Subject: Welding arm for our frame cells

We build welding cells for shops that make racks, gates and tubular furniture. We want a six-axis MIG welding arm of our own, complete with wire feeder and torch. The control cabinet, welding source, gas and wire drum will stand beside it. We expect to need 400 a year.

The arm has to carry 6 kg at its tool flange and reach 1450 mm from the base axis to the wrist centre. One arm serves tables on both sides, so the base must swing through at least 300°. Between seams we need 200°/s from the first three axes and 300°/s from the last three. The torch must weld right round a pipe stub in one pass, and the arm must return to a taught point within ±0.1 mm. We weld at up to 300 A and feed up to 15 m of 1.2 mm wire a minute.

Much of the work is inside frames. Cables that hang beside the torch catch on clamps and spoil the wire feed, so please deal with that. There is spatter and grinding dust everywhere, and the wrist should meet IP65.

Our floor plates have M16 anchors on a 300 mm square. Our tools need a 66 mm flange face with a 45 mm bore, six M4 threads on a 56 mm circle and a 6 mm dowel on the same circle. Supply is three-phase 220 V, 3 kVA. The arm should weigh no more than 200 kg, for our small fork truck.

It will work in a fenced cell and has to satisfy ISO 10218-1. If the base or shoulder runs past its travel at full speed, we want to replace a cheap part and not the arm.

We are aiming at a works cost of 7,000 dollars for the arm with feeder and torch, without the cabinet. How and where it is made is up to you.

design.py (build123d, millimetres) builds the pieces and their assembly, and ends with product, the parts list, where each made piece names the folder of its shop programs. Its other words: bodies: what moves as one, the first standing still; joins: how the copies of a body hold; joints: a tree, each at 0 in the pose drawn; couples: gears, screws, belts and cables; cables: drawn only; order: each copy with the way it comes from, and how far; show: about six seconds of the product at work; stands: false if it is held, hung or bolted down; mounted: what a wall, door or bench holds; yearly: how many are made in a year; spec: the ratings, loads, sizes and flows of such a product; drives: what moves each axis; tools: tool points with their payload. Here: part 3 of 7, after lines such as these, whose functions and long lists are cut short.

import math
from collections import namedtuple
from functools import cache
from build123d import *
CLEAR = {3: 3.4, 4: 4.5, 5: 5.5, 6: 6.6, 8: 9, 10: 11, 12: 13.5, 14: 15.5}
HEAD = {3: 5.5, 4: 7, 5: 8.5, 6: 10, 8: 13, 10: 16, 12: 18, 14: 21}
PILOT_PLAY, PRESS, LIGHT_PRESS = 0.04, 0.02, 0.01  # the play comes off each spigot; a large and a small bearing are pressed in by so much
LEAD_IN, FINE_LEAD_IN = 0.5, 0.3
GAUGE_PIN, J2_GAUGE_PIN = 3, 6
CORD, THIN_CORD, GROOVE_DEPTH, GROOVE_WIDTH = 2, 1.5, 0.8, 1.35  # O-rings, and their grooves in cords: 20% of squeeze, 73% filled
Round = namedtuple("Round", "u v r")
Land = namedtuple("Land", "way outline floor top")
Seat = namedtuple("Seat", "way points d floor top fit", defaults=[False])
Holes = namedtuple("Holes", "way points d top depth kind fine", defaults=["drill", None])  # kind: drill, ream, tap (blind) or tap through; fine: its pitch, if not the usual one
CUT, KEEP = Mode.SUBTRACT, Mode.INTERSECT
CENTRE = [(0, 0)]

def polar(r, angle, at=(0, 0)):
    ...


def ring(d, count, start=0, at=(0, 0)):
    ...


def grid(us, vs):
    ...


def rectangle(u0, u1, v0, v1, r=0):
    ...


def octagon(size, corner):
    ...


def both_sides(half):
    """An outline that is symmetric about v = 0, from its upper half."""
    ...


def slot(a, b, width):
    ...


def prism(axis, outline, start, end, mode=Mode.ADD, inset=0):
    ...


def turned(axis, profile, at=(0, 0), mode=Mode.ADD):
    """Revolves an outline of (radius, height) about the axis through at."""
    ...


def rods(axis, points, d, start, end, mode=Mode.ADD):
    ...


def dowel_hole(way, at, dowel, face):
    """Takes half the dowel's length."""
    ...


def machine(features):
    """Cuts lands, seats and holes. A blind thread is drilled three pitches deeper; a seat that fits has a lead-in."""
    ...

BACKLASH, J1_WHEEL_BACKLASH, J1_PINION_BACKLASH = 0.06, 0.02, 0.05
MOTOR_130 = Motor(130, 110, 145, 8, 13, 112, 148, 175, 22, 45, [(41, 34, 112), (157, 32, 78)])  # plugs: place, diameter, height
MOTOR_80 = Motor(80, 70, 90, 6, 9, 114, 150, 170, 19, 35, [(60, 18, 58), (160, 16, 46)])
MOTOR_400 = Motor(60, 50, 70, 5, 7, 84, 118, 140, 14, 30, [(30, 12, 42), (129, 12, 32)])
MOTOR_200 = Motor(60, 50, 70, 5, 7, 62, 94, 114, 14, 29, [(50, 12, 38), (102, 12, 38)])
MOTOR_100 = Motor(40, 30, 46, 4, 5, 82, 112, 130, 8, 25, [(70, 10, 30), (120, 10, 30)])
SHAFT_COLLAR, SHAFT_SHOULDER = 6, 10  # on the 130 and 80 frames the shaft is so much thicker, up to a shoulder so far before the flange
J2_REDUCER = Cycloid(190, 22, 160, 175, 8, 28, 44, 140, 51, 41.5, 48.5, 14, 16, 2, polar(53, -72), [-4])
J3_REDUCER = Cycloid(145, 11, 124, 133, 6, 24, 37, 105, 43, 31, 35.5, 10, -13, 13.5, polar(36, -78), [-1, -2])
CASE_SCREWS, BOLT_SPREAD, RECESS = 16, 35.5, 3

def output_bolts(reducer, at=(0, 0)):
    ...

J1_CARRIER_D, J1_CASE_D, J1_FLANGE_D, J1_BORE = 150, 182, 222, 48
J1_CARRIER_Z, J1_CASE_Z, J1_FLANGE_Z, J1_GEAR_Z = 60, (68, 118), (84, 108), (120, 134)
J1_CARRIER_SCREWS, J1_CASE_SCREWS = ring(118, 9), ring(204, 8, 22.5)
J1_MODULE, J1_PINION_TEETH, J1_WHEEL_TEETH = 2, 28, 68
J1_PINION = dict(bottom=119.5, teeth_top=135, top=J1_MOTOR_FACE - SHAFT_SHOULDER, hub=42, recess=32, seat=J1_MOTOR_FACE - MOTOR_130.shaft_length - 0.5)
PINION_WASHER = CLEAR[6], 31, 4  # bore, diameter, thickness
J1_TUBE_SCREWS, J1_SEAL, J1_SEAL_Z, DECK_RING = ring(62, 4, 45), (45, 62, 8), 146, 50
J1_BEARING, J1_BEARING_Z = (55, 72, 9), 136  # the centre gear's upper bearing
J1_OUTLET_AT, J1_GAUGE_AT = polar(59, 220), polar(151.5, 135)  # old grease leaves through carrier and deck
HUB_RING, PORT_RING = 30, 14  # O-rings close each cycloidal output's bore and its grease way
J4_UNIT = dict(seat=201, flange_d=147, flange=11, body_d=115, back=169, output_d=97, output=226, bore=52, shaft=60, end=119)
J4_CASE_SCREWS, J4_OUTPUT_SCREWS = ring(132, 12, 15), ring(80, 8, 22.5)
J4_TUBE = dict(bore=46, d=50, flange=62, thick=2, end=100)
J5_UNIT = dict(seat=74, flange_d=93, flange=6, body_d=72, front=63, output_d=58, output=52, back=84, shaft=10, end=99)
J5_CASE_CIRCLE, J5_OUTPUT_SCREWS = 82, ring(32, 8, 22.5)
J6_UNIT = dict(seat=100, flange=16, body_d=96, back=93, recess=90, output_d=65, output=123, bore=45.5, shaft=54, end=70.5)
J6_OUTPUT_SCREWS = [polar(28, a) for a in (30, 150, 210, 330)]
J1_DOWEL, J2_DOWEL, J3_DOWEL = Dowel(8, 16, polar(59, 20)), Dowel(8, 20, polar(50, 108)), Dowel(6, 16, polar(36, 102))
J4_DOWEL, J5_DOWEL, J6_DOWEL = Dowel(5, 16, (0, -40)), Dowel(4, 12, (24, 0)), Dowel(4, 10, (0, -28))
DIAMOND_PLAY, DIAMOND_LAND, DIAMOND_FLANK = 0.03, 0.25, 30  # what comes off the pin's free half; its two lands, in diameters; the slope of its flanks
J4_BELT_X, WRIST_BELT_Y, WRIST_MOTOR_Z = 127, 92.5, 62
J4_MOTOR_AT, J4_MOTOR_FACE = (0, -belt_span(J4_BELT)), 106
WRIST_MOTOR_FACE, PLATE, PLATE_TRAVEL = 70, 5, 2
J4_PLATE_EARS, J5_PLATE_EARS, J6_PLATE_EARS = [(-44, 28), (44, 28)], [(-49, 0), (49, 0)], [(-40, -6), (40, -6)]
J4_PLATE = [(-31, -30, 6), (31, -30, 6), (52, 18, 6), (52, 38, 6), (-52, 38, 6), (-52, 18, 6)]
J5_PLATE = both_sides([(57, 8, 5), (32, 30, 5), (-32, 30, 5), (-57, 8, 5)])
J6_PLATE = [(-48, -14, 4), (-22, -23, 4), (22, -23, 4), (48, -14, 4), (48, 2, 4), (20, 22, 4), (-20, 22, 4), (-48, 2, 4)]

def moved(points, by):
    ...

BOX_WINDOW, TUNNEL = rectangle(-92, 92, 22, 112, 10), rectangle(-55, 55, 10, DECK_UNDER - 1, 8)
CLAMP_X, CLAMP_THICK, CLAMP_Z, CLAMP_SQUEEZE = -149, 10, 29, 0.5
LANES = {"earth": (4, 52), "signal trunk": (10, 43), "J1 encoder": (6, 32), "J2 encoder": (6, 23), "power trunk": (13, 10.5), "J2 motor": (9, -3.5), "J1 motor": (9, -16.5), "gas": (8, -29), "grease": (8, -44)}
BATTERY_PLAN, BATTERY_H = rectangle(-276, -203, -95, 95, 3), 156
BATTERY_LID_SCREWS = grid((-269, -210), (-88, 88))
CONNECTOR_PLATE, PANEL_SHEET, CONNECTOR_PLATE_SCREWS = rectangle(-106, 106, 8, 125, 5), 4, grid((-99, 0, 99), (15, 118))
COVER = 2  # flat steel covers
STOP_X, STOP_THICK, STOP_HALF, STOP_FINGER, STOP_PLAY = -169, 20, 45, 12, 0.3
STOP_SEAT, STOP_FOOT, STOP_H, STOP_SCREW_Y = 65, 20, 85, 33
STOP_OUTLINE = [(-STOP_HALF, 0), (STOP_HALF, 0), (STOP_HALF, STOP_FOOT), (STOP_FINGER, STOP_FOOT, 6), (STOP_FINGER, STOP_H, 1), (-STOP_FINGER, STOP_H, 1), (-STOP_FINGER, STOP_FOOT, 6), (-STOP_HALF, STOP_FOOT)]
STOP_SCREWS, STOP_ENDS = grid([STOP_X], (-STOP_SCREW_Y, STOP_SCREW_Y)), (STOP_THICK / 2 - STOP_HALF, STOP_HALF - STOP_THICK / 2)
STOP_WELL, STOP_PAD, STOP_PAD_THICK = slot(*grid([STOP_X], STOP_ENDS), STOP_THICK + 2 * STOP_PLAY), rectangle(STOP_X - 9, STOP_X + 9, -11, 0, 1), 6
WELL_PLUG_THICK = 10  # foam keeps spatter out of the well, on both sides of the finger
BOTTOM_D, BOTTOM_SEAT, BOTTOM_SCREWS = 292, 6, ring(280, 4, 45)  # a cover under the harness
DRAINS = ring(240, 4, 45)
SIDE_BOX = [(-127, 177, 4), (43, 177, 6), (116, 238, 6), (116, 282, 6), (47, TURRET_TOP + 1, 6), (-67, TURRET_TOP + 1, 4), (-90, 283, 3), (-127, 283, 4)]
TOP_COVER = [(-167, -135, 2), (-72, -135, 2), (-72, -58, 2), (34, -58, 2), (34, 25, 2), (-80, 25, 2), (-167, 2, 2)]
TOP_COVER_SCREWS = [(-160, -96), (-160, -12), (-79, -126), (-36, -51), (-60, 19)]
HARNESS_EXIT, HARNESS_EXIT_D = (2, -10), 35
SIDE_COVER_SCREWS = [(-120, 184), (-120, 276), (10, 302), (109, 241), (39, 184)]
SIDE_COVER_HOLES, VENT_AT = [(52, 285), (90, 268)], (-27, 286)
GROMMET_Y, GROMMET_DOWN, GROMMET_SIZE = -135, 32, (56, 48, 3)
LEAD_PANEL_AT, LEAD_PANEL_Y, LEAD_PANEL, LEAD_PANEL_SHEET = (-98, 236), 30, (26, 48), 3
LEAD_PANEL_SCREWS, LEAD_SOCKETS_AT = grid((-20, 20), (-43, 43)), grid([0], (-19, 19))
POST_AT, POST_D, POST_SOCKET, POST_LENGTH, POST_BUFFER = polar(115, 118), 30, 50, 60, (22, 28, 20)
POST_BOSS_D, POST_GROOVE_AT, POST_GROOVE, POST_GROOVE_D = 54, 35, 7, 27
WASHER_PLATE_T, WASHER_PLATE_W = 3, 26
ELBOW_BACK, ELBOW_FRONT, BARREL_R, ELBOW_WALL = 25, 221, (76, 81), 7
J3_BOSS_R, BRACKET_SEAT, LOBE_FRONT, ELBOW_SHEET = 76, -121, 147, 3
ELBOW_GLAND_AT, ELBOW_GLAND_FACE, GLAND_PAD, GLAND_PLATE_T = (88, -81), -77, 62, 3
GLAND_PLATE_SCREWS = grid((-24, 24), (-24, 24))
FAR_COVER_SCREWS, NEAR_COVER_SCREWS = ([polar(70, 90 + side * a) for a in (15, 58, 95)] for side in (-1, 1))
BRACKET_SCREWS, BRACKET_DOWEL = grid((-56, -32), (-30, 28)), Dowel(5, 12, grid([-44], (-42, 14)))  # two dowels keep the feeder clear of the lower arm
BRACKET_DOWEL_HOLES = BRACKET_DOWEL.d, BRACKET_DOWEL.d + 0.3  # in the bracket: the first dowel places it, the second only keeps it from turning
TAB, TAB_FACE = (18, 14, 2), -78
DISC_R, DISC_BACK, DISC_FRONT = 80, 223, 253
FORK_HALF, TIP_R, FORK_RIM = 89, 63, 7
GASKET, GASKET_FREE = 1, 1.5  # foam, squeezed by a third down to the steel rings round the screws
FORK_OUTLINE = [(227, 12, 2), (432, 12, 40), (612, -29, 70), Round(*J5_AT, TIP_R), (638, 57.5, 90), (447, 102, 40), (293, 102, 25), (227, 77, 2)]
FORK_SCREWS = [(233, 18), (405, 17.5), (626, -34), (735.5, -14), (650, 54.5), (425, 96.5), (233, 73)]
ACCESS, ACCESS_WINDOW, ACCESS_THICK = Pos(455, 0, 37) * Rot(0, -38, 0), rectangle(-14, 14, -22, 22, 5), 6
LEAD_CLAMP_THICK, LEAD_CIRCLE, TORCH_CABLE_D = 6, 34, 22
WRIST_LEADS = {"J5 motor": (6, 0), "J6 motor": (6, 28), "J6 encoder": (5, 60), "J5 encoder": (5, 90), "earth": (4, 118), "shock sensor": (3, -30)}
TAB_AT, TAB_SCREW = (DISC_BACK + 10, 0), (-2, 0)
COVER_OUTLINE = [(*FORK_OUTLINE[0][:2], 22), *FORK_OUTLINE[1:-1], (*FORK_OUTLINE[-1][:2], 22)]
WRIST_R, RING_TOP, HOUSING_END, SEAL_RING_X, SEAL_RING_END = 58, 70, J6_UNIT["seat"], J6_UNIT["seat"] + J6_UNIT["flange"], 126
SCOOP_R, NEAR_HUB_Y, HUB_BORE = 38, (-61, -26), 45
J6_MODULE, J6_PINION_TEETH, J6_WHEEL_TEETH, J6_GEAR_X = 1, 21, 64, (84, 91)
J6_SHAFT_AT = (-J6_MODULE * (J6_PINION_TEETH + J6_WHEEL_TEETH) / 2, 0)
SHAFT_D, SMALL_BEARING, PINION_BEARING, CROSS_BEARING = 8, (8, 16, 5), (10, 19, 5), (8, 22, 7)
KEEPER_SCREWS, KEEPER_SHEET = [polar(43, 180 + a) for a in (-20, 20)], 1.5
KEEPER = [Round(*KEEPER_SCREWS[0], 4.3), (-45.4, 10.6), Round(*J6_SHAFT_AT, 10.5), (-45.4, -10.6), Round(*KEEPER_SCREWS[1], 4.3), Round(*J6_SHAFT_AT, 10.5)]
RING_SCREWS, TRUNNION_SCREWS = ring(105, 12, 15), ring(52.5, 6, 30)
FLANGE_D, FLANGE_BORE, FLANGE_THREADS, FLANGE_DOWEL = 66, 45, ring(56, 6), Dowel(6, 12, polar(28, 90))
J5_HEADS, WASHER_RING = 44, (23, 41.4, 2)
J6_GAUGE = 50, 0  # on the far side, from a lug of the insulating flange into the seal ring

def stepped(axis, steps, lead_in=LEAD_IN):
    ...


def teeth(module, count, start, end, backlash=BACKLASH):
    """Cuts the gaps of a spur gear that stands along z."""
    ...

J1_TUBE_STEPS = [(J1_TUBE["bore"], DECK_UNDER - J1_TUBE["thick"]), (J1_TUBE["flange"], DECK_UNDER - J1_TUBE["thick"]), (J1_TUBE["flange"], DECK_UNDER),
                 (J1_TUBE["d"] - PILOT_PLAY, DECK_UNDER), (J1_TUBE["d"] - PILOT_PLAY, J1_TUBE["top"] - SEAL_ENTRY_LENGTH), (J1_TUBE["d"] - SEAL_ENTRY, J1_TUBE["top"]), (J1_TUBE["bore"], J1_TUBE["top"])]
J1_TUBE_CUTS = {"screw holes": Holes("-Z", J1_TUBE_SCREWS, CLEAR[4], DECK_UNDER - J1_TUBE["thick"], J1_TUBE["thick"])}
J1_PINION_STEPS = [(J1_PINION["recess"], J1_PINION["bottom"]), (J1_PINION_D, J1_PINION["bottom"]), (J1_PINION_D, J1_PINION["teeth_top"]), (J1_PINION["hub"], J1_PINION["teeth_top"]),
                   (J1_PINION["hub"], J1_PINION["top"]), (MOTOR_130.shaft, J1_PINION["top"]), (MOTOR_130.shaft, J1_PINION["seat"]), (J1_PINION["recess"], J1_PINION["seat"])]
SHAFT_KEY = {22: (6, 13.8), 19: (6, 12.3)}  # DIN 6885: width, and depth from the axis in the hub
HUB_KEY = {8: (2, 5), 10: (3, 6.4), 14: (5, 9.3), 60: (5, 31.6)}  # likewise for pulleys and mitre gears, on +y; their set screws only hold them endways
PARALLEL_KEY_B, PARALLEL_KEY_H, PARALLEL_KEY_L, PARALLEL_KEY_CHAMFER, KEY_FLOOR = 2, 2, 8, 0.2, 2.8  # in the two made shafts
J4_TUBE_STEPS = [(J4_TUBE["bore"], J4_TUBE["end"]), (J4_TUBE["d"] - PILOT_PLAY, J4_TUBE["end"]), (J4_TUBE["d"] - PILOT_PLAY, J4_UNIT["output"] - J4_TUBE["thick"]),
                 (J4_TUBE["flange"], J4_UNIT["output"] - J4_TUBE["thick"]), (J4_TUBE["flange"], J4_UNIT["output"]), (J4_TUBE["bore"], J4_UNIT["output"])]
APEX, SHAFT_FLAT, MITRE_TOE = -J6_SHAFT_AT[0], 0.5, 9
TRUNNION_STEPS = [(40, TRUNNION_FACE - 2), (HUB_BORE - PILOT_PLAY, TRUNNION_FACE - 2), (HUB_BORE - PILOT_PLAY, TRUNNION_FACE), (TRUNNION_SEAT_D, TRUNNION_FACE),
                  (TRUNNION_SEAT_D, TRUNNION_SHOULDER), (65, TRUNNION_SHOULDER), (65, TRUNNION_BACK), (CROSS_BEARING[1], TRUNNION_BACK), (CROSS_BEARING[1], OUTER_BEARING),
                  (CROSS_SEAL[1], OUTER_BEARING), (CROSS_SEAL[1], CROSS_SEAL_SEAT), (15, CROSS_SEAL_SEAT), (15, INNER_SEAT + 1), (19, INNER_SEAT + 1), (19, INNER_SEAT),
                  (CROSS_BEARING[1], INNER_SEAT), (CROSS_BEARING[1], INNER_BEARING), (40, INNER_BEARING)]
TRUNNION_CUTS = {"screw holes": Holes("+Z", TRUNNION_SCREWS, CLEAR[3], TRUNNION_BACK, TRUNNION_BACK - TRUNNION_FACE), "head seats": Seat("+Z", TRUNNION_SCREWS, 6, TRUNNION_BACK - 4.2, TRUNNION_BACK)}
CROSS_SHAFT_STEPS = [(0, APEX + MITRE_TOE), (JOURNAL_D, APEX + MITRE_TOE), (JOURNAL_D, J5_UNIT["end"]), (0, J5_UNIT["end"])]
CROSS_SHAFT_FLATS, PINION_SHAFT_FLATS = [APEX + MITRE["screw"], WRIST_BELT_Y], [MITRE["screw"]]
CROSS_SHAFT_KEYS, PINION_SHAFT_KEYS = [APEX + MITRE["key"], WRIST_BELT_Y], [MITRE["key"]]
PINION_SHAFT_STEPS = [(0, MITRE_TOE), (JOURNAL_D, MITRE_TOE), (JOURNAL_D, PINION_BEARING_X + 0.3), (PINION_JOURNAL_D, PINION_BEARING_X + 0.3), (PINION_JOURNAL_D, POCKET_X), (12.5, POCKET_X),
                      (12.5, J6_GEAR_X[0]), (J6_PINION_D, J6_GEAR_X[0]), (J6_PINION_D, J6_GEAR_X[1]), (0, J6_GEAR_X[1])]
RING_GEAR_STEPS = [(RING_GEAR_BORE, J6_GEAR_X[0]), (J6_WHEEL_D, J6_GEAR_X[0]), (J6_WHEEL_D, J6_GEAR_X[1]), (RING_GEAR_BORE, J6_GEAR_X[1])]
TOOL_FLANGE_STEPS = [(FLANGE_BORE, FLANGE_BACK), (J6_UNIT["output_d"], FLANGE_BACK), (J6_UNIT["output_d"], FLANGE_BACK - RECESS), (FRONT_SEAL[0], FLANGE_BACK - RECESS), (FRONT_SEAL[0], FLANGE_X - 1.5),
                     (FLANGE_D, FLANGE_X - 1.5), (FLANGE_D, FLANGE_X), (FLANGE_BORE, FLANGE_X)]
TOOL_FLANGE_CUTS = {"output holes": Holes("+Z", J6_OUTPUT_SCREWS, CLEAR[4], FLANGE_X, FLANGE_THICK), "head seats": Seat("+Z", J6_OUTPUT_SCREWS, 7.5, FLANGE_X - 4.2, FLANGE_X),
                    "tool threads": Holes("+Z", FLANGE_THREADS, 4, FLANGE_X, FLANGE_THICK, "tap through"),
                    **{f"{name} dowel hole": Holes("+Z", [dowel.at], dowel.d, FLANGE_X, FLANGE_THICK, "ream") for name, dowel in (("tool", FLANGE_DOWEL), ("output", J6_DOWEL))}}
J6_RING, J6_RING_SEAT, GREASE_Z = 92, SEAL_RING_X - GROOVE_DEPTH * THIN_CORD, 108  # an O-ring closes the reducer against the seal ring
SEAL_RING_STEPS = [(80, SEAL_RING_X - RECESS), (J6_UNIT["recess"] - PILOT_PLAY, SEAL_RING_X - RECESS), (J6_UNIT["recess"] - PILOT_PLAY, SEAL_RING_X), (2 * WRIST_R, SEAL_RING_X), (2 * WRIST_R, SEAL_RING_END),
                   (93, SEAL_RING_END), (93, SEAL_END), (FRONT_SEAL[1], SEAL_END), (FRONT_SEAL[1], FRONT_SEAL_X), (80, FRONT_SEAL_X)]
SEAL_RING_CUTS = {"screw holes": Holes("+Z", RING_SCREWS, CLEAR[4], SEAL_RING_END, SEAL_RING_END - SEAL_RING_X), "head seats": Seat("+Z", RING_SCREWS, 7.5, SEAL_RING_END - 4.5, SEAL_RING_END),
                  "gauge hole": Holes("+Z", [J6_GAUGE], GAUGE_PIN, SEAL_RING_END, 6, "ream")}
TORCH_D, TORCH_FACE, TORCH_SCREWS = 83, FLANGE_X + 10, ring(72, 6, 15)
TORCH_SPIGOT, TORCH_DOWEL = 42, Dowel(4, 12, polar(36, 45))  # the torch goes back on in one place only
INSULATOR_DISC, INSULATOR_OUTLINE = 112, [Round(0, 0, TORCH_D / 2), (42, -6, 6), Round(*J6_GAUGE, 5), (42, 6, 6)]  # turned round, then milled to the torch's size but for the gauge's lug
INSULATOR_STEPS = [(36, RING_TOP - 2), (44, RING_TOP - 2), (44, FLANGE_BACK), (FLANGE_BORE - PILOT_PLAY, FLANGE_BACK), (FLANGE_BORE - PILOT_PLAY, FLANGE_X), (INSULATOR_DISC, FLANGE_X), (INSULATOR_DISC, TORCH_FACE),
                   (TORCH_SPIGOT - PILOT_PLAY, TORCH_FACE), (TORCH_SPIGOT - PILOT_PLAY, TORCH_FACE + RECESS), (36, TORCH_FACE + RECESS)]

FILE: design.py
INSULATOR_CUTS = {"screw holes": Holes("+Z", FLANGE_THREADS, CLEAR[4], TORCH_FACE, 10), "head seats": Seat("+Z", FLANGE_THREADS, 7.5, TORCH_FACE - 6, TORCH_FACE),
                  "flange dowel hole": Holes("+Z", [FLANGE_DOWEL.at], FLANGE_DOWEL.d, TORCH_FACE, 10, "ream"), "torch dowel hole": dowel_hole("+Z", TORCH_DOWEL.at, TORCH_DOWEL, TORCH_FACE),
                  "torch threads": Holes("+Z", TORCH_SCREWS, 4, TORCH_FACE, 10, "tap through"), "gauge hole": Holes("+Z", [J6_GAUGE], GAUGE_PIN, TORCH_FACE, 10, "ream")}


def round_piece(steps, cuts=None, lead_in=LEAD_IN):
    with BuildPart() as piece:
        stepped("Z", steps, lead_in)
        machine(cuts or {})
    return piece.part


def make_j1_tube():
    return round_piece(J1_TUBE_STEPS, J1_TUBE_CUTS)


def make_j1_pinion():
    width, depth = SHAFT_KEY[MOTOR_130.shaft]
    with BuildPart() as pinion:
        stepped("Z", J1_PINION_STEPS)
        teeth(J1_MODULE, J1_PINION_TEETH, J1_PINION["bottom"], J1_PINION["teeth_top"], J1_PINION_BACKLASH)
        prism("Z", rectangle(0, depth, -width / 2, width / 2), J1_PINION["seat"], J1_PINION["top"], CUT)
    return pinion.part


def make_pinion_washer():
    return make_sleeve(*PINION_WASHER)


def make_j4_tube():
    return round_piece(J4_TUBE_STEPS)


def make_trunnion():
    return round_piece(TRUNNION_STEPS, TRUNNION_CUTS)


def flats(heights):
    """For set screws, on +x."""
    return {f"flat at {h:g}": Land("+X", rectangle(-8, 8, h - 3, h + 3), SHAFT_D / 2 - SHAFT_FLAT, SHAFT_D) for h in heights}


def keyways(heights):
    half = (PARALLEL_KEY_L - PARALLEL_KEY_B) / 2
    return {f"keyway at {h:g}": Land("+Y", slot((0, h - half), (0, h + half), PARALLEL_KEY_B), KEY_FLOOR, SHAFT_D) for h in heights}


def make_cross_shaft():
    return round_piece(CROSS_SHAFT_STEPS, flats(CROSS_SHAFT_FLATS) | keyways(CROSS_SHAFT_KEYS))


def make_pinion_shaft():
    with BuildPart() as shaft:
        stepped("Z", PINION_SHAFT_STEPS, FINE_LEAD_IN)
        teeth(J6_MODULE, J6_PINION_TEETH, *J6_GEAR_X)
        machine(flats(PINION_SHAFT_FLATS) | keyways(PINION_SHAFT_KEYS))
    return shaft.part


def make_ring_gear():
    with BuildPart() as gear:
        stepped("Z", RING_GEAR_STEPS, FINE_LEAD_IN)
        teeth(J6_MODULE, J6_WHEEL_TEETH, *J6_GEAR_X)
    return gear.part


def make_tool_flange():
    return round_piece(TOOL_FLANGE_STEPS, TOOL_FLANGE_CUTS)


def make_seal_ring():
    return round_piece(SEAL_RING_STEPS, SEAL_RING_CUTS)


def make_insulating_flange():
    with BuildPart() as flange:
        stepped("Z", INSULATOR_STEPS)
        prism("Z", INSULATOR_OUTLINE, 0, TORCH_FACE + RECESS, KEEP)
        machine(INSULATOR_CUTS)
    return flange.part


def make_washer_ring():
    bore, d, thick = WASHER_RING
    return round_piece([(bore, 0), (d, 0), (d, thick), (bore, thick)], {"screw holes": Holes("+Z", J5_OUTPUT_SCREWS, CLEAR[4], thick, thick)}, 0)

def make_screw_cap():
    """Closes the screws of the J5 output, flush with the cable way."""
    with BuildPart() as cap:
        turned("Y", [(0, 28), (20.9, 28), (20.9, J5_HEADS), (19.8, J5_HEADS), (19.8, 39.7), (0, 39.7)])
        rods("X", CENTRE, 2 * SCOOP_R, -30, 30, CUT)
    return cap.part


STOP_FOOT_PLAN = slot(*grid(STOP_ENDS, [STOP_THICK / 2]), STOP_THICK)
STOP_CUTS = {"screw holes": Holes("-Y", grid((-STOP_SCREW_Y, STOP_SCREW_Y), [STOP_THICK / 2]), CLEAR[10], 0, STOP_FOOT)}


def make_stop_block():
    """Cut from plate, and lying as it is cut: the finger points along y."""
    with BuildPart() as block:
        prism("Z", STOP_OUTLINE, 0, STOP_THICK)
        prism("Y", STOP_FOOT_PLAN, 0, STOP_H, KEEP)
        machine(STOP_CUTS)
    return block.part


POST_NECK, POST_SHANK = POST_LENGTH - POST_BUFFER[2], POST_D - PILOT_PLAY
POST_STEPS = [(0, -POST_SOCKET), (POST_SHANK, -POST_SOCKET), (POST_SHANK, POST_NECK), (POST_BUFFER[0], POST_NECK), (POST_BUFFER[0], POST_LENGTH), (0, POST_LENGTH)]


def make_stop_post():
    with BuildPart() as post:
        stepped("Z", POST_STEPS)
        turned("Z", rectangle(POST_GROOVE_D / 2, POST_D, -POST_GROOVE_AT - POST_GROOVE / 2, -POST_GROOVE_AT + POST_GROOVE / 2), mode=CUT)
    return post.part


# ---------------------------------------------------------------- flat pieces
Flat = namedtuple("Flat", "outline thick holes windows threads", defaults=[(), (), ()])  # holes, threads: (points, diameter)
FEEDER_SHEET, END_SHEET, FEEDER_BEND = 1.5, 2, 1.5
POWER_SOCKET_AT, SIGNAL_SOCKET_AT, GAS_INLET_AT, GREASE_OUTLET_AT = (0, 86), (-55, 42), (28, 40), (62, 40)
POWER_SOCKET_SCREWS = grid((-65, 65), (-16, 16))
Socket = namedtuple("Socket", "d flange screws length")
# MIL-DTL-26482 with inserts 18-32 and 16-26. Two that stand side by side are keyed differently
SIGNAL_SOCKET, TRUNK_SOCKET = Socket(28.6, 33.3, grid((-13.5, 13.5), (-13.5, 13.5)), 18), Socket(25.4, 31, grid((-12.3, 12.3), (-12.3, 12.3)), 46)
TRUNK_SOCKETS_AT, EARTH_GROMMET_AT, EARTH_GROMMET_D = [(42, 12), (36, -27)], (12, -30), 12
COVER_FOOT, COLLAR_THICK = BRACKET_SEAT + 0.5, 10  # a foam collar grips the J4 motor's brake, and lies against the elbow's cover
# The rear cover is split, and each half comes off sideways with feeder and bracket in place, which bares the J4 motor plate's screws. For a new belt the motor slides 25 back, out of the loop;
# the belt then passes over the far half, once its two plugs, the earth lead and the torch cable are undone. The wrist's leads stay in
REAR_COVER, COVER_SEAM, J4_MOTOR_WINDOW = [Round(0, 0, BARREL_R[0]), (-52, COVER_FOOT, 3), (52, COVER_FOOT, 3)], 0.4, rectangle(-33, 33, -114.5, -49, 3)
BOARD_AT, BOARD_SIZE, BOARD_SCREWS, STANDOFF = (-238.5, 0), (44, 140), grid((-17, 17), (-64, 64)), 10
WELL_PLUG_HALF = STOP_THICK / 2 + 1
WELD_SOCKET_D, FITTING_D, GLAND_D, TORCH_GROMMET_D, VENT_D = 30, 14, 32, 36, 12
VIA, CLINCH_D = 0.3, 4.2  # play of a bulkhead in its hole; shank of the self-clinching M3 nuts and standoffs


def plate_slots(ears, way, size):
    return [slot(polar(-PLATE_TRAVEL, way, p), polar(PLATE_TRAVEL, way, p), CLEAR[size]) for p in ears]


def motor_holes(motor):
    return ring(motor.circle, 4, 45), motor.screw


FLATS = {
    "Connector plate": Flat(CONNECTOR_PLATE, PANEL_SHEET, [(CONNECTOR_PLATE_SCREWS, CLEAR[4]), ([SIGNAL_SOCKET_AT], SIGNAL_SOCKET.d + VIA), ([GAS_INLET_AT, GREASE_OUTLET_AT], FITTING_D + VIA)],
                            [rectangle(-56, 56, POWER_SOCKET_AT[1] - 18, POWER_SOCKET_AT[1] + 18, 3)], [(moved(POWER_SOCKET_SCREWS, POWER_SOCKET_AT), 4), (moved(SIGNAL_SOCKET.screws, SIGNAL_SOCKET_AT), 3)]),
    "Battery lid": Flat(BATTERY_PLAN, COVER, [(BATTERY_LID_SCREWS, CLEAR[4]), (moved(BOARD_SCREWS, BOARD_AT), CLINCH_D)]),
    "Side cover": Flat(SIDE_BOX, COVER, [(SIDE_COVER_SCREWS, CLEAR[4]), (SIDE_COVER_HOLES, 4), ([VENT_AT], VENT_D)]),
    "Top cover": Flat(TOP_COVER, COVER, [(TOP_COVER_SCREWS, CLEAR[4]), ([HARNESS_EXIT], HARNESS_EXIT_D)]),
    "Washer plate": Flat([Round(*p, WASHER_PLATE_W / 2) for p in output_bolts(J2_REDUCER._replace(tilt=0))[0:3:2]] + [Round(J2_REDUCER.inner - 6, 0, WASHER_PLATE_W / 2 + 2)], WASHER_PLATE_T,
                         [(output_bolts(J2_REDUCER._replace(tilt=0))[:3], 14.5)]),
    "Gland plate": Flat(rectangle(-GLAND_PAD / 2, GLAND_PAD / 2, -GLAND_PAD / 2, GLAND_PAD / 2, 6), GLAND_PLATE_T + 1, [(GLAND_PLATE_SCREWS, CLEAR[4])], [], [(CENTRE, GLAND_D)]),
    "Elbow cover": Flat(REAR_COVER, ELBOW_SHEET, [(FAR_COVER_SCREWS, CLEAR[4]), (CENTRE, TORCH_GROMMET_D), ([EARTH_GROMMET_AT], EARTH_GROMMET_D), (TRUNK_SOCKETS_AT, TRUNK_SOCKET.d + VIA)],
                        [J4_MOTOR_WINDOW, rectangle(-90, COVER_SEAM / 2, -130, 90)], [([p for at in TRUNK_SOCKETS_AT for p in moved(TRUNK_SOCKET.screws, at)], 3)]),
    "Elbow hatch": Flat(REAR_COVER, ELBOW_SHEET, [(NEAR_COVER_SCREWS, CLEAR[4]), (CENTRE, TORCH_GROMMET_D)], [J4_MOTOR_WINDOW, rectangle(-COVER_SEAM / 2, 90, -130, 90)]),
    "Motor collar": Flat(rectangle(-39, 39, COVER_FOOT, -44, 4), COLLAR_THICK, [], [moved(octagon(0.97 * MOTOR_400.frame - 2, 0.28 * MOTOR_400.frame), J4_MOTOR_AT)]),
    "Stop pad": Flat(STOP_PAD, STOP_PAD_THICK),
    "Well plug": Flat([(STOP_FINGER, WELL_PLUG_HALF), (STOP_FINGER, -WELL_PLUG_HALF), Round(STOP_ENDS[1], 0, WELL_PLUG_HALF)], WELL_PLUG_THICK),
    "J4 motor plate": Flat(J4_PLATE, PLATE, [(CENTRE, MOTOR_400.pilot + VIA)], plate_slots(J4_PLATE_EARS, 90, 6), [motor_holes(MOTOR_400)]),
    "J5 motor plate": Flat(J5_PLATE, PLATE, [(CENTRE, MOTOR_200.pilot + VIA)], plate_slots(J5_PLATE_EARS, 0, 5), [motor_holes(MOTOR_200)]),
    "J6 motor plate": Flat(J6_PLATE, PLATE, [(CENTRE, MOTOR_100.pilot + VIA)], plate_slots(J6_PLATE_EARS, 0, 5), [motor_holes(MOTOR_100)]),
    "Zero tab": Flat(rectangle(-TAB[0] / 2, TAB[0] / 2, -TAB[1] / 2, TAB[1] / 2, 2), TAB[2]),
    "Notched tab": Flat(both_sides([(TAB[0] / 2, TAB[1] / 2, 2), (-TAB[0] / 2, TAB[1] / 2, 2), (-TAB[0] / 2, GAUGE_PIN / 2), (3 - TAB[0] / 2, GAUGE_PIN / 2)]), TAB[2], [([TAB_SCREW], CLEAR[3])]),
    "Lead panel": Flat(rectangle(-LEAD_PANEL[0], LEAD_PANEL[0], -LEAD_PANEL[1], LEAD_PANEL[1], 5), LEAD_PANEL_SHEET, [(LEAD_PANEL_SCREWS, CLEAR[4]), (LEAD_SOCKETS_AT, TRUNK_SOCKET.d + VIA)], [],
                       [([p for at in LEAD_SOCKETS_AT for p in moved(TRUNK_SOCKET.screws, at)], 3)]),
    "Slit grommet": Flat(rectangle(-GROMMET_SIZE[0] / 2, GROMMET_SIZE[0] / 2, -GROMMET_SIZE[1] / 2, GROMMET_SIZE[1] / 2, 10), GROMMET_SIZE[2], [],
                         [[polar(r, 45 * k + a) for k in range(8) for r, a in ((7, -7), (15, -2.5), (15, 2.5), (7, 7))]]),
    "Bearing keeper": Flat(KEEPER, KEEPER_SHEET, [([J6_SHAFT_AT], 15.5), (KEEPER_SCREWS, CLEAR[3])]),
}


def flat_piece(name):
    flat = FLATS[name]
    with BuildPart() as piece:
        prism("Z", flat.outline, 0, flat.thick)
        for window in flat.windows:
            prism("Z", window, 0, flat.thick, CUT)
        for points, d in [*flat.holes, *flat.threads]:
            rods("Z", points, d, 0, flat.thick, CUT)
    return piece.part


def make_connector_plate():
    return flat_piece("Connector plate")


def make_bearing_keeper():
    return flat_piece("Bearing keeper")


def make_battery_lid():
    return flat_piece("Battery lid")


def make_side_cover():
    return flat_piece("Side cover")


def make_top_cover():
    return flat_piece("Top cover")


def make_washer_plate():
    return flat_piece("Washer plate")


def make_gland_plate():
    return flat_piece("Gland plate")


def make_elbow_cover():
    return flat_piece("Elbow cover")


def make_elbow_hatch():
    return flat_piece("Elbow hatch")


def make_lead_panel():
    return flat_piece("Lead panel")


def make_j4_motor_plate():
    return flat_piece("J4 motor plate")


def make_j5_motor_plate():
    return flat_piece("J5 motor plate")


def make_j6_motor_plate():
    return flat_piece("J6 motor plate")


# The rubber clamps are cut over size, wedge in their ways, and come out with the harness.
CAST_OVERSIZE, BORED_OVERSIZE, SLIT = 1, 0.4, 0.5  # a side


def slit_hole(at, d, angle):
    """Grips a cable, which is laid in through the slit."""
    rods("Z", [at], d - CLAMP_SQUEEZE, 0, CLAMP_THICK, CUT)
    prism("Z", slot(at, polar(40, angle, at), SLIT), 0, CLAMP_THICK, CUT)


def make_harness_clamp():
    with BuildPart() as clamp:
        prism("Z", TUNNEL, 0, CLAMP_THICK, inset=-CAST_OVERSIZE)
        for d, y in LANES.values():
            slit_hole((y, CLAMP_Z), d, 90)
    return clamp.part


def make_lead_clamp():
    with BuildPart() as clamp:
        rods("Z", CENTRE, J4_TUBE["bore"] + 2 * BORED_OVERSIZE, 0, LEAD_CLAMP_THICK)
        rods("Z", CENTRE, TORCH_CABLE_D + 1, 0, LEAD_CLAMP_THICK, CUT)
        for d, angle in WRIST_LEADS.values():
            slit_hole(polar(LEAD_CIRCLE / 2, angle), d, angle)
    return clamp.part


def make_zero_tab():
    return flat_piece("Zero tab")


def make_notched_tab():
    """At the first calibration the gauge lines its notch up with the elbow's slot; glue and screw then fix it."""
    return flat_piece("Notched tab")


def make_stop_pad():
    return flat_piece("Stop pad")


def make_well_plug():
    return flat_piece("Well plug")


def make_motor_collar():
    return flat_piece("Motor collar")


def make_access_plug():
    with BuildPart() as access_plug:
        prism("Z", ACCESS_WINDOW, 0, ACCESS_THICK, inset=-CAST_OVERSIZE)
    return access_plug.part


def make_bottom_cover():
    with BuildPart() as cover:
        rods("Z", CENTRE, BOTTOM_D, 0, COVER)
        rods("Z", BOTTOM_SCREWS, CLEAR[4], 0, COVER, CUT)
        rods("Z", DRAINS, 10, 0, COVER, CUT)
    return cover.part


def make_slit_grommet():
    return flat_piece("Slit grommet")


def make_fork_gasket():
    with BuildPart() as gasket:
        prism("Z", FORK_OUTLINE, 0, GASKET_FREE)
        prism("Z", COVER_OUTLINE, 0, GASKET_FREE, CUT, inset=FORK_RIM - 0.5)
        rods("Z", FORK_SCREWS, 9.6, 0, GASKET_FREE)
        rods("Z", FORK_SCREWS, 5.8, 0, GASKET_FREE, CUT)
    return gasket.part


# ---------------------------------------------------------------- wire feeder: bent sheet
FEEDER_X, FEEDER_NEAR, FEEDER_FAR, FEEDER_BOTTOM, FEEDER_TOP, FEEDER_CHAMFER = (-302, -108), -113, 81, -88, 94, 20  # with J3 right back its side passes the lower arm 8 clear
# Outside corners of each section, anticlockwise.
HOOD = [(10, FEEDER_TOP), (FEEDER_NEAR + FEEDER_CHAMFER, FEEDER_TOP), (FEEDER_NEAR, FEEDER_TOP - FEEDER_CHAMFER), (FEEDER_NEAR, FEEDER_BOTTOM), (FEEDER_FAR - FEEDER_SHEET, FEEDER_BOTTOM),
        (FEEDER_FAR - FEEDER_SHEET, FEEDER_BOTTOM + 18)]
DOOR = [(FEEDER_FAR, FEEDER_BOTTOM + 3), (FEEDER_FAR, FEEDER_TOP - FEEDER_CHAMFER), (FEEDER_FAR - FEEDER_CHAMFER, FEEDER_TOP), (13, FEEDER_TOP)]
DOOR_FLANGE = [(13, 26), (60, 26), (FEEDER_FAR - 4, 40), (FEEDER_FAR - 4, 68), (FEEDER_FAR - 6, 68), (FEEDER_FAR - 6, 75), (FEEDER_FAR - 22, FEEDER_TOP - 2), (13, FEEDER_TOP - 2)]
DOOR_FLANGE_Z, DOOR_SCREW = (40, 68), (-205, FEEDER_BOTTOM + 11)
OUTLET_AT, OUTLET_D, OUTLET_CUT = (0, -6), 60, 31
END_PLATE = [(FEEDER_NEAR + 5, FEEDER_BOTTOM + 2), (8, FEEDER_BOTTOM + 2), (8, OUTLET_AT[1] - OUTLET_CUT), Round(*OUTLET_AT, -OUTLET_CUT), (8, OUTLET_AT[1] + OUTLET_CUT), (8, FEEDER_TOP - 2),
             (FEEDER_NEAR + FEEDER_CHAMFER + 1, FEEDER_TOP - 2), (FEEDER_NEAR + 5, FEEDER_TOP - FEEDER_CHAMFER + 2)]
END_FLANGE_Z, END_FLANGE, END_SCREWS_Z, END_SCREW_IN = (-80, 66), 18, (-67, 52), 11
WATER_FITTINGS = [(-94, -69), (-64, -69)]
FEED_MOTOR_AT, FEED_MOTOR_HOLE = (-181, -36), 41
FEED_MOTOR_EARS = ring(94, 3, 30)
FEED_MOTOR_SCREWS = moved(FEED_MOTOR_EARS, FEED_MOTOR_AT)
INSULATORS_AT, INSULATOR_H, INSULATOR_STUD = grid((-275, -135), (-50, 25)), 28, 10
HINGES_X, HINGE_Y, HINGE_LENGTH, HINGE_LEAF = (-285, -123), 11.5, 30, 18
HINGE_SCREWS, HINGE_SEAT, HINGE_PIN_Z = grid((-8, 8), (-11, 11)), 5, 7
# The feeder's weight and a 200 N push on its end bend the tongue with 150 MPa.
BRACKET_SHEET, BRACKET_X, BRACKET_TONGUE = 5, (-295, -90), rectangle(-100, -12, -55, 38, 5)
BRACKET = [(-72, BRACKET_SEAT + 24), (-72, BRACKET_SEAT), (48, BRACKET_SEAT), (48, BRACKET_SEAT + 24)]
CLIP_SCREW, CLIP_REACH, CLIP_BAND = (-101, BRACKET_SEAT + 16), 25, 2  # P-clips hold the bundle, on the far flange and inside the lower arm
BRACKET_SIDE_HOLES, BRACKET_CLAMP_D = grid([x + d for x in (-274, -197, -120) for d in (-7, 0, 7)], [BRACKET_SEAT + 15]), 4.5


def folded(corners, thick, radius):
    """The outline of a bent section whose outside corners all turn left."""
    ways = [(Vector(b) - Vector(a)).normalized() for a, b in zip(corners, corners[1:])]
    left = [Vector(-w.Y, w.X) for w in ways]
    inside = [Vector(p) + (a + b) * thick / (1 + a.dot(b)) for p, a, b in zip(corners, left[:1] + left, left + left[-1:])]
    return [corners[0], *[(*p, radius + thick) for p in corners[1:-1]], corners[-1], tuple(inside[-1])[:2], *[(p.X, p.Y, radius) for p in inside[-2:0:-1]], tuple(inside[0])[:2]]


def hinge_holes(side):
    return [(x + u, HINGE_Y + v) for x in HINGES_X for u, v in HINGE_SCREWS if v * side > 0]


END_SCREWS = grid((FEEDER_X[0] + END_SCREW_IN, FEEDER_X[1] - END_SCREW_IN), END_SCREWS_Z)
HOOD_TOP_HOLES = [([FEED_MOTOR_AT], FEED_MOTOR_HOLE), (FEED_MOTOR_SCREWS, CLEAR[5]), (hinge_holes(-1), CLINCH_D)]


def make_feeder_hood():
    with BuildPart() as hood:
        prism("X", folded(HOOD, FEEDER_SHEET, FEEDER_BEND), *FEEDER_X)
        for points, d in HOOD_TOP_HOLES:
            rods("Z", points, d, FEEDER_TOP - 2, FEEDER_TOP, CUT)
        rods("Z", INSULATORS_AT, CLEAR[6], FEEDER_BOTTOM, FEEDER_BOTTOM + 2, CUT)
        rods("Y", END_SCREWS, CLEAR[3], FEEDER_NEAR, FEEDER_NEAR + 2, CUT)
        rods("Y", [DOOR_SCREW], CLINCH_D, FEEDER_FAR - 4, FEEDER_FAR, CUT)
    return hood.part


DOOR_X = FEEDER_X[0] + FEEDER_SHEET + FEEDER_BEND, FEEDER_X[1] - FEEDER_SHEET - FEEDER_BEND


def make_feeder_door():
    back, front = FEEDER_X
    with BuildPart() as door:
        prism("X", folded(DOOR, FEEDER_SHEET, FEEDER_BEND), *DOOR_X)
        prism("Z", folded([(front, FEEDER_FAR - 4), (front, FEEDER_FAR), (back, FEEDER_FAR), (back, FEEDER_FAR - 4)], FEEDER_SHEET, FEEDER_BEND), *DOOR_FLANGE_Z)
        for x in (back, front - FEEDER_SHEET):
            prism("X", DOOR_FLANGE, x, x + FEEDER_SHEET)
        rods("Z", hinge_holes(1), CLINCH_D, FEEDER_TOP - 2, FEEDER_TOP, CUT)
        rods("Y", [DOOR_SCREW], CLEAR[3], FEEDER_FAR - 2, FEEDER_FAR, CUT)
    return door.part


@cache
def make_feeder_front():
    """Its outer face is x = 0."""
    side = FEEDER_NEAR + FEEDER_SHEET
    with BuildPart() as plate:
        prism("X", END_PLATE, -END_SHEET, 0)
        prism("Z", folded([(-END_FLANGE, side), (0, side), (0, side + 8)], END_SHEET, FEEDER_BEND), *END_FLANGE_Z)
        rods("X", WATER_FITTINGS, FITTING_D + VIA, -END_SHEET, 0, CUT)
        rods("Y", grid([-END_SCREW_IN], END_SCREWS_Z), CLINCH_D, side, side + END_SHEET, CUT)
    return plate.part


def make_feeder_back():
    front = make_feeder_front()
    with BuildPart() as plate:
        add(front)
        mirror(about=Plane.YZ, mode=Mode.REPLACE)
    return plate.part


def make_feeder_bracket():
    with BuildPart() as bracket:
        prism("X", folded(BRACKET, BRACKET_SHEET, BRACKET_SHEET), *BRACKET_X)
        prism("Z", BRACKET_TONGUE, BRACKET_SEAT, BRACKET_SEAT + BRACKET_SHEET)
        rods("Z", BRACKET_SCREWS + INSULATORS_AT, CLEAR[6], BRACKET_SEAT, BRACKET_SEAT + BRACKET_SHEET, CUT)
        for at, d in zip(BRACKET_DOWEL.at, BRACKET_DOWEL_HOLES):
            rods("Z", [at], d, BRACKET_SEAT, BRACKET_SEAT + BRACKET_SHEET, CUT)
        rods("Y", BRACKET_SIDE_HOLES, BRACKET_CLAMP_D, BRACKET[0][0], BRACKET[0][0] + BRACKET_SHEET, CUT)
        rods("Y", [CLIP_SCREW], 5, BRACKET[-1][0] - BRACKET_SHEET, BRACKET[-1][0], CUT)
    return bracket.part


BOARD_THICK, BOARD_PLUG_Y, CELL_X, CELL_Y = 1.6, 56, 9.5, 4
HOLDER_PEGS = [(x + u, v - CELL_Y) for x in (-CELL_X, CELL_X) for u, v in ((-6, 2.75), (6, 49.23))]


def make_battery_board():
    with BuildPart() as board:
        prism("Z", rectangle(-BOARD_SIZE[0] / 2, BOARD_SIZE[0] / 2, -BOARD_SIZE[1] / 2, BOARD_SIZE[1] / 2), 0, BOARD_THICK)
        rods("Z", BOARD_SCREWS, 3.2, 0, BOARD_THICK, CUT)
        rods("Z", HOLDER_PEGS, 2.64, 0, BOARD_THICK, CUT)
    return board.part


# ---------------------------------------------------------------- bought units
def hexagon(across):
    return ring(across / math.cos(math.radians(30)), 6)


def plug(motor, index):
    """A keyed right-angle plug on the motor's +y side; its lead leaves toward -x."""
    back, d, height = motor.plugs[index]
    foot = motor.frame * (0.3 if index else 0.45)
    prism("Y", rectangle(-0.56 * d, 0.56 * d, -back - 0.56 * d, -back + 0.56 * d, 2), foot, height - 0.58 * d)
    turned("Y", [(0, foot), (d / 2, foot), (d / 2, height, 1), (0, height)], (0, -back))


def pilot_length(motor):
    return 5 if motor.frame > 100 else 3


def make_stator(motor):
    """Flange on z = 0, shaft toward +z."""
    half = motor.frame / 2
    with BuildPart() as stator:
        prism("Z", octagon(motor.frame, motor.frame / 13), -motor.body, -motor.flange)
        rods("Z", ring(motor.circle + 14, 4, 45), HEAD[motor.screw] + 16, -motor.body, -motor.flange, CUT)
        for k in (-3, -2, -1, 0, 1, 2, 3):  # cooling ribs
            for x in (-half, half):
                prism("Z", rectangle(x - half / 50, x + half / 50, (k - 0.15) * half / 6.5, (k + 0.15) * half / 6.5), -motor.body, -motor.flange - 4, CUT)
        prism("Z", octagon(motor.frame, motor.frame / 20), -motor.flange, 0)
        rods("Z", CENTRE, motor.pilot - PILOT_PLAY, 0, pilot_length(motor))
        if motor.shaft in SHAFT_KEY:  # these stand in grease
            o_ring_groove(motor.pilot, pilot_length(motor) / 2, THIN_CORD)
            rods("Z", CENTRE, motor.shaft + SHAFT_COLLAR + 0.06, -motor.flange - 5, 6, CUT)
        plug(motor, 0)
        rods("Z", CENTRE, 0.55 * motor.frame, -motor.body + 8, -motor.flange - 4, CUT)
        rods("Z", CENTRE, motor.shaft + 0.06, -motor.body, 6, CUT)
        rods("Z", ring(motor.circle, 4, 45), CLEAR[motor.screw], -motor.flange, 0, CUT)
    return stator.part


def key_and_flat(shaft, start, end):
    """A bought shaft's end for a pulley: its key on +y, and a flat for the set screw on +x."""
    width, depth = HUB_KEY[shaft]
    prism("Z", rectangle(-width / 2 + 0.02, width / 2 - 0.02, shaft / 2 - 1, depth - 0.2), start + 1, end - 1)
    prism("Z", rectangle(shaft / 2 - SHAFT_FLAT, shaft, -10, 10), start, end, CUT)


def keyed_bore(bore, start, end):
    width, depth = HUB_KEY[bore]
    rods("Z", CENTRE, bore, start, end, CUT)
    prism("Z", rectangle(-width / 2, width / 2, 0, depth), start, end, CUT)


def make_parallel_key_key():
    with BuildPart() as key:
        with BuildSketch():
            SlotOverall(PARALLEL_KEY_L, PARALLEL_KEY_B)
        extrude(amount=PARALLEL_KEY_H)
        chamfer(key.faces().sort_by(Axis.Z)[0].edges() + key.faces().sort_by(Axis.Z)[-1].edges(), PARALLEL_KEY_CHAMFER)
    return key.part


def make_dowel(dowel):
    return round_piece([(0, 0), (dowel.d, 0), (dowel.d, dowel.length), (0, dowel.length)], lead_in=dowel.d / 10)


def make_diamond_pin(dowel, free):
    """Round where it is pressed in. Its free half points along z (free: 1) or against it (-1), and bears on two lands only, so that it doesn't fight the pilot."""
    d, half, head = dowel.d, dowel.length / 2, dowel.d - DIAMOND_PLAY
    land = DIAMOND_LAND * d / 2
    waist = land + math.sqrt(head ** 2 / 4 - land ** 2) * math.tan(math.radians(DIAMOND_FLANK))
    tip = waist / math.tan(math.radians(DIAMOND_FLANK))
    with BuildPart() as pin:
        stepped("Z", [(0, -half), (d + LIGHT_PRESS, -half), (d + LIGHT_PRESS, 0), (head, 0), (head, half), (0, half)], d / 10)
        with BuildSketch():
            Circle(d)
            Polygon((waist, 0), (0, tip), (-waist, 0), (0, -tip), mode=CUT)
        extrude(amount=half, mode=CUT)
    return Pos(0, 0, half) * Rot(0, 0, math.degrees(math.atan2(*dowel.at[::-1]))) * Rot(90 - 90 * free, 0, 0) * pin.part


def dowel_socket(dowel, face, into=-1):
    """The slip hole in a bought unit's face."""
    rods("Z", [dowel.at], dowel.d + 0.01, face, face + into * (dowel.length / 2 + 1), CUT)


def make_rotor(motor):
    with BuildPart() as rotor:
        rods("Z", CENTRE, motor.shaft, -motor.brake - 8, motor.shaft_length)
        rods("Z", CENTRE, 0.55 * motor.frame - 1, -motor.body + 8.1, -motor.flange - 4.1)
        if motor.shaft in SHAFT_KEY:  # shoulder, parallel key, and a thread for the end screw
            width, depth = SHAFT_KEY[motor.shaft]
            rods("Z", CENTRE, motor.shaft + SHAFT_COLLAR, -motor.flange - 5, SHAFT_SHOULDER)
            prism("Z", rectangle(0, depth - 0.3, -width / 2 + 0.02, width / 2 - 0.02), 13, motor.shaft_length - 3)
            rods("Z", CENTRE, 6, motor.shaft_length - 16, motor.shaft_length, CUT)
        else:
            key_and_flat(motor.shaft, 10, motor.shaft_length)
    return rotor.part


def make_brake(motor):
    with BuildPart() as brake:
        prism("Z", octagon(0.97 * motor.frame, 0.28 * motor.frame), -motor.brake, -motor.body)
        rods("Z", CENTRE, motor.shaft + 1, -motor.brake, -motor.body, CUT)
    return brake.part


def make_encoder(motor):
    r = 0.35 * motor.frame
    with BuildPart() as encoder:
        turned("Z", [(0, -motor.cap), (r, -motor.cap, r / 8), (r, -motor.brake), (0, -motor.brake)])
        plug(motor, 1)
        prism("Z", rectangle(-99, 99, -99, 99), -motor.brake, 0, CUT)
        rods("Z", CENTRE, 1.2 * r, -motor.brake - 10, -motor.brake, CUT)
    return encoder.part


def o_ring_groove(d, z, cord=CORD):
    turned("Z", rectangle(d / 2 - GROOVE_DEPTH * cord, d / 2 + 1, z - GROOVE_WIDTH * cord / 2, z + GROOVE_WIDTH * cord / 2), mode=CUT)


def on_spigot(seat, cord=CORD):
    return seat - 2 * GROOVE_DEPTH * cord, cord


O_RINGS = {"J1 O ring": on_spigot(J1_CASE_D), "J2 O ring": on_spigot(J2_REDUCER.body_d), "J3 O ring": on_spigot(J3_REDUCER.body_d), "J5 O ring": on_spigot(J5_UNIT["body_d"]),
           "Large motor O ring": on_spigot(MOTOR_130.pilot, THIN_CORD), "J3 motor O ring": on_spigot(MOTOR_80.pilot, THIN_CORD),
           "Deck O ring": (DECK_RING, CORD), "Hub O ring": (HUB_RING, CORD), "Port O ring": (PORT_RING, CORD), "J6 O ring": (J6_RING, THIN_CORD)}  # bore as fitted, cord


def make_o_ring(name):
    bore, cord = O_RINGS[name]
    with BuildPart() as o_ring:
        Torus((bore + cord) / 2, cord / 2)
    return o_ring.part


def make_cycloid_case(reducer):
    """The seat of the flange on z = 0, the output toward +z."""
    bore, body, front = reducer.output_d + 0.1, reducer.body_d - PILOT_PLAY, reducer.circle - HEAD[reducer.screw] - 2
    with BuildPart() as case:
        stepped("Z", [(bore, -reducer.back), (body, -reducer.back), (body, 0), (reducer.flange_d, 0), (reducer.flange_d, reducer.flange), (front, reducer.flange), (front, reducer.front), (bore, reducer.front),
                      (bore, reducer.flange), (bore + 8, reducer.flange), (bore + 8, 0), (bore, 0)])
        o_ring_groove(reducer.body_d, -8)
        rods("Z", ring(reducer.circle, CASE_SCREWS, reducer.start), CLEAR[reducer.screw], 0, reducer.flange, CUT)
        rods("Z", [p for k in reducer.jacks for p in ring(reducer.circle, 2, reducer.start + (k + 0.5) * 360 / CASE_SCREWS)], reducer.screw - 1, 0, reducer.flange, CUT)
    return case.part


def input_stem(reducer):
    return round(reducer.body_d / 7.5)


def make_cycloid_output(reducer, dowel):
    d, bore = reducer.output_d - PILOT_PLAY, input_stem(reducer) + 2
    with BuildPart() as output:
        stepped("Z", [(40, 1 - reducer.back), (d, 1 - reducer.back), (d, 0.05), (d + 8, 0.05), (d + 8, reducer.flange - 0.05), (d, reducer.flange - 0.05), (d, reducer.output), (bore, reducer.output), (bore, -10), (40, -10)])
        rods("Z", output_bolts(reducer), reducer.bolt, reducer.output - 1.6 * reducer.bolt, reducer.output, CUT)
        rods("Z", [reducer.grease], 8, -reducer.back, reducer.output, CUT)
        dowel_socket(dowel, reducer.output)
    return output.part


def make_input_gear(reducer, motor, gap):
    """Supplied with its reducer and bored for the motor, whose flange is z = 0, gap behind the reducer's seat. Its teeth, and the planets' that they turn, are inside the unit."""
    start, end, (width, depth) = SHAFT_SHOULDER + 1, motor.shaft_length, SHAFT_KEY[motor.shaft]
    with BuildPart() as gear:
        stepped("Z", [(motor.shaft, start), (motor.shaft + 12, start), (motor.shaft + 12, end + 6), (input_stem(reducer), end + 6), (input_stem(reducer), gap + reducer.front),
                      (11, gap + reducer.front), (11, end + 6), (CLEAR[6], end + 6), (CLEAR[6], end), (motor.shaft, end)])
        prism("Z", rectangle(0, depth, -width / 2, width / 2), start, end, CUT)
    return gear.part


def make_j1_case():
    (bottom, top), (under, over), bore, body = J1_CASE_Z, J1_FLANGE_Z, J1_CARRIER_D + 0.1, J1_CASE_D - PILOT_PLAY
    with BuildPart() as case:
        stepped("Z", [(bore, bottom), (body, bottom), (body, under), (J1_FLANGE_D, under), (J1_FLANGE_D, over), (body, over), (body, top), (bore, top), (bore, over), (bore + 10, over), (bore + 10, under), (bore, under)])
        o_ring_groove(J1_CASE_D, over + 5)
        rods("Z", J1_CASE_SCREWS, CLEAR[10], under, over, CUT)
    return case.part


def make_j1_carrier():
    (under, over), d = J1_FLANGE_Z, J1_CARRIER_D - PILOT_PLAY
    with BuildPart() as carrier:
        stepped("Z", [(J1_BORE, J1_CARRIER_Z), (d, J1_CARRIER_Z), (d, under + 0.05), (d + 10, under + 0.05), (d + 10, over - 0.05), (d, over - 0.05), (d, J1_CASE_Z[1]),
                      (64.1, J1_CASE_Z[1]), (64.1, 110), (72.1, 110), (72.1, 100), (J1_BORE, 100)])
        rods("Z", J1_CARRIER_SCREWS, 10, J1_CARRIER_Z, J1_CARRIER_Z + 20, CUT)
        rods("Z", [J1_OUTLET_AT], 8, J1_CARRIER_Z, J1_CASE_Z[1], CUT)
        dowel_socket(J1_DOWEL, J1_CARRIER_Z, 1)
    return carrier.part

def make_j1_centre_gear():
    tip, journal, top = J1_MODULE * (J1_WHEEL_TEETH + 2), J1_BEARING[0] + LIGHT_PRESS, J1_BEARING_Z + J1_BEARING[2]
    with BuildPart() as gear:
        stepped("Z", [(J1_BORE, 100.05), (72, 100.05), (72, 109.95), (64, 109.95), (64, J1_GEAR_Z[0]), (tip, J1_GEAR_Z[0]), (tip, J1_GEAR_Z[1]),
                      (59, J1_GEAR_Z[1]), (59, J1_BEARING_Z), (journal, J1_BEARING_Z), (journal, top - LEAD_IN), (journal - 2 * LEAD_IN, top), (J1_BORE, top)], 0)
        teeth(J1_MODULE, J1_WHEEL_TEETH, *J1_GEAR_Z, J1_WHEEL_BACKLASH)
    return gear.part


def make_j4_case():
    u, bore = J4_UNIT, J4_UNIT["output_d"] + 0.1
    seat, face, body = u["seat"], u["seat"] + u["flange"], u["body_d"] - PILOT_PLAY
    with BuildPart() as case:
        stepped("Z", [(u["shaft"] + 0.1, u["back"] + 3), (body, u["back"] + 3), (body, seat), (u["flange_d"], seat), (u["flange_d"], face), (body, face), (body, DISC_BACK - 2), (bore, DISC_BACK - 2),
                      (bore, face), (bore + 8, face), (bore + 8, seat), (80.1, seat), (80.1, 184), (u["shaft"] + 0.1, 184)])
        rods("Z", J4_CASE_SCREWS, CLEAR[5], seat, face, CUT)
    return case.part


def make_j4_output():
    u, d = J4_UNIT, J4_UNIT["output_d"] - PILOT_PLAY
    seat, face, recess = u["seat"] + 0.05, u["seat"] + u["flange"] - 0.05, u["output"] - J4_TUBE["thick"]
    with BuildPart() as output:
        stepped("Z", [(J4_TUBE["d"], seat), (d + 8, seat), (d + 8, face), (d, face), (d, u["output"]), (J4_TUBE["flange"] + 0.5, u["output"]), (J4_TUBE["flange"] + 0.5, recess), (J4_TUBE["d"], recess)])
        rods("Z", J4_OUTPUT_SCREWS, 5, u["output"] - 12, u["output"], CUT)
        dowel_socket(J4_DOWEL, u["output"])
    return output.part


def make_j4_input():
    u = J4_UNIT
    with BuildPart() as shaft:
        stepped("Z", [(u["bore"], u["end"]), (u["shaft"], u["end"]), (u["shaft"], 184.05), (80, 184.05), (80, u["seat"] - 0.05), (u["bore"], u["seat"] - 0.05)])
        key_and_flat(u["shaft"], u["end"], J4_BELT_X + 7)
    return shaft.part


def make_j5_case():
    u, bore = J5_UNIT, J5_UNIT["output_d"] + 0.1
    face, body = u["seat"] + u["flange"], u["body_d"] - PILOT_PLAY
    with BuildPart() as case:
        stepped("Z", [(bore, u["front"]), (body, u["front"]), (body, u["seat"]), (u["flange_d"], u["seat"]), (u["flange_d"], face), (66, face), (66, u["back"]), (u["shaft"] + 0.06, u["back"]),
                      (u["shaft"] + 0.06, face), (50.1, face), (50.1, 71), (bore + 6, 71), (bore + 6, 66), (bore, 66)])
        o_ring_groove(u["body_d"], 70)
        rods("Z", ring(J5_CASE_CIRCLE, 8, 22.5), CLEAR[4], u["seat"], face, CUT)
    return case.part


def make_j5_output():
    u, d = J5_UNIT, J5_UNIT["output_d"]
    with BuildPart() as output:
        stepped("Z", [(0, u["output"] - 4), (20 - PILOT_PLAY, u["output"] - 4), (20 - PILOT_PLAY, u["output"]), (d, u["output"]), (d, 66.05), (d + 6, 66.05), (d + 6, 70.95), (0, 70.95)])
        rods("Z", J5_OUTPUT_SCREWS, 4, u["output"], u["output"] + 8, CUT)
        dowel_socket(J5_DOWEL, u["output"], 1)
    return output.part


def make_j5_input():
    u, face = J5_UNIT, J5_UNIT["seat"] + J5_UNIT["flange"] - 0.05
    with BuildPart() as shaft:
        stepped("Z", [(0, 71.05), (50, 71.05), (50, face), (u["shaft"], face), (u["shaft"], u["end"]), (0, u["end"])])
        key_and_flat(u["shaft"], u["back"] + 2, u["end"])
    return shaft.part


def make_j6_case():
    """Its flange is the middle one of the wrist's three rings."""
    u, bore, floor = J6_UNIT, J6_UNIT["output_d"] + 0.1, SEAL_RING_X - RECESS - 0.5
    body, ring_d = u["body_d"] - PILOT_PLAY, J6_RING + 2 * THIN_CORD
    with BuildPart() as case:
        stepped("Z", [(58.1, u["back"]), (body, u["back"]), (body, u["seat"]), (2 * WRIST_R, u["seat"]), (2 * WRIST_R, SEAL_RING_X), (ring_d, SEAL_RING_X), (ring_d, J6_RING_SEAT), (u["recess"], J6_RING_SEAT),
                      (u["recess"], floor), (bore, floor), (bore, 111), (80.1, 111), (80.1, 103), (72.1, 103), (72.1, 95), (58.1, 95)], FINE_LEAD_IN)
        rods("Z", RING_SCREWS, CLEAR[4], u["seat"], SEAL_RING_X, CUT)
        rods("Y", [(0, GREASE_Z)], 4, 38, WRIST_R, CUT)
    return case.part


def make_j6_output():
    u, d = J6_UNIT, J6_UNIT["output_d"] - PILOT_PLAY
    with BuildPart() as output:
        stepped("Z", [(u["bore"], 103.05), (80, 103.05), (80, 110.95), (d, 110.95), (d, u["output"]), (u["bore"], u["output"])])
        rods("Z", J6_OUTPUT_SCREWS, 4, u["output"] - 10, u["output"], CUT)
        dowel_socket(J6_DOWEL, u["output"])
    return output.part
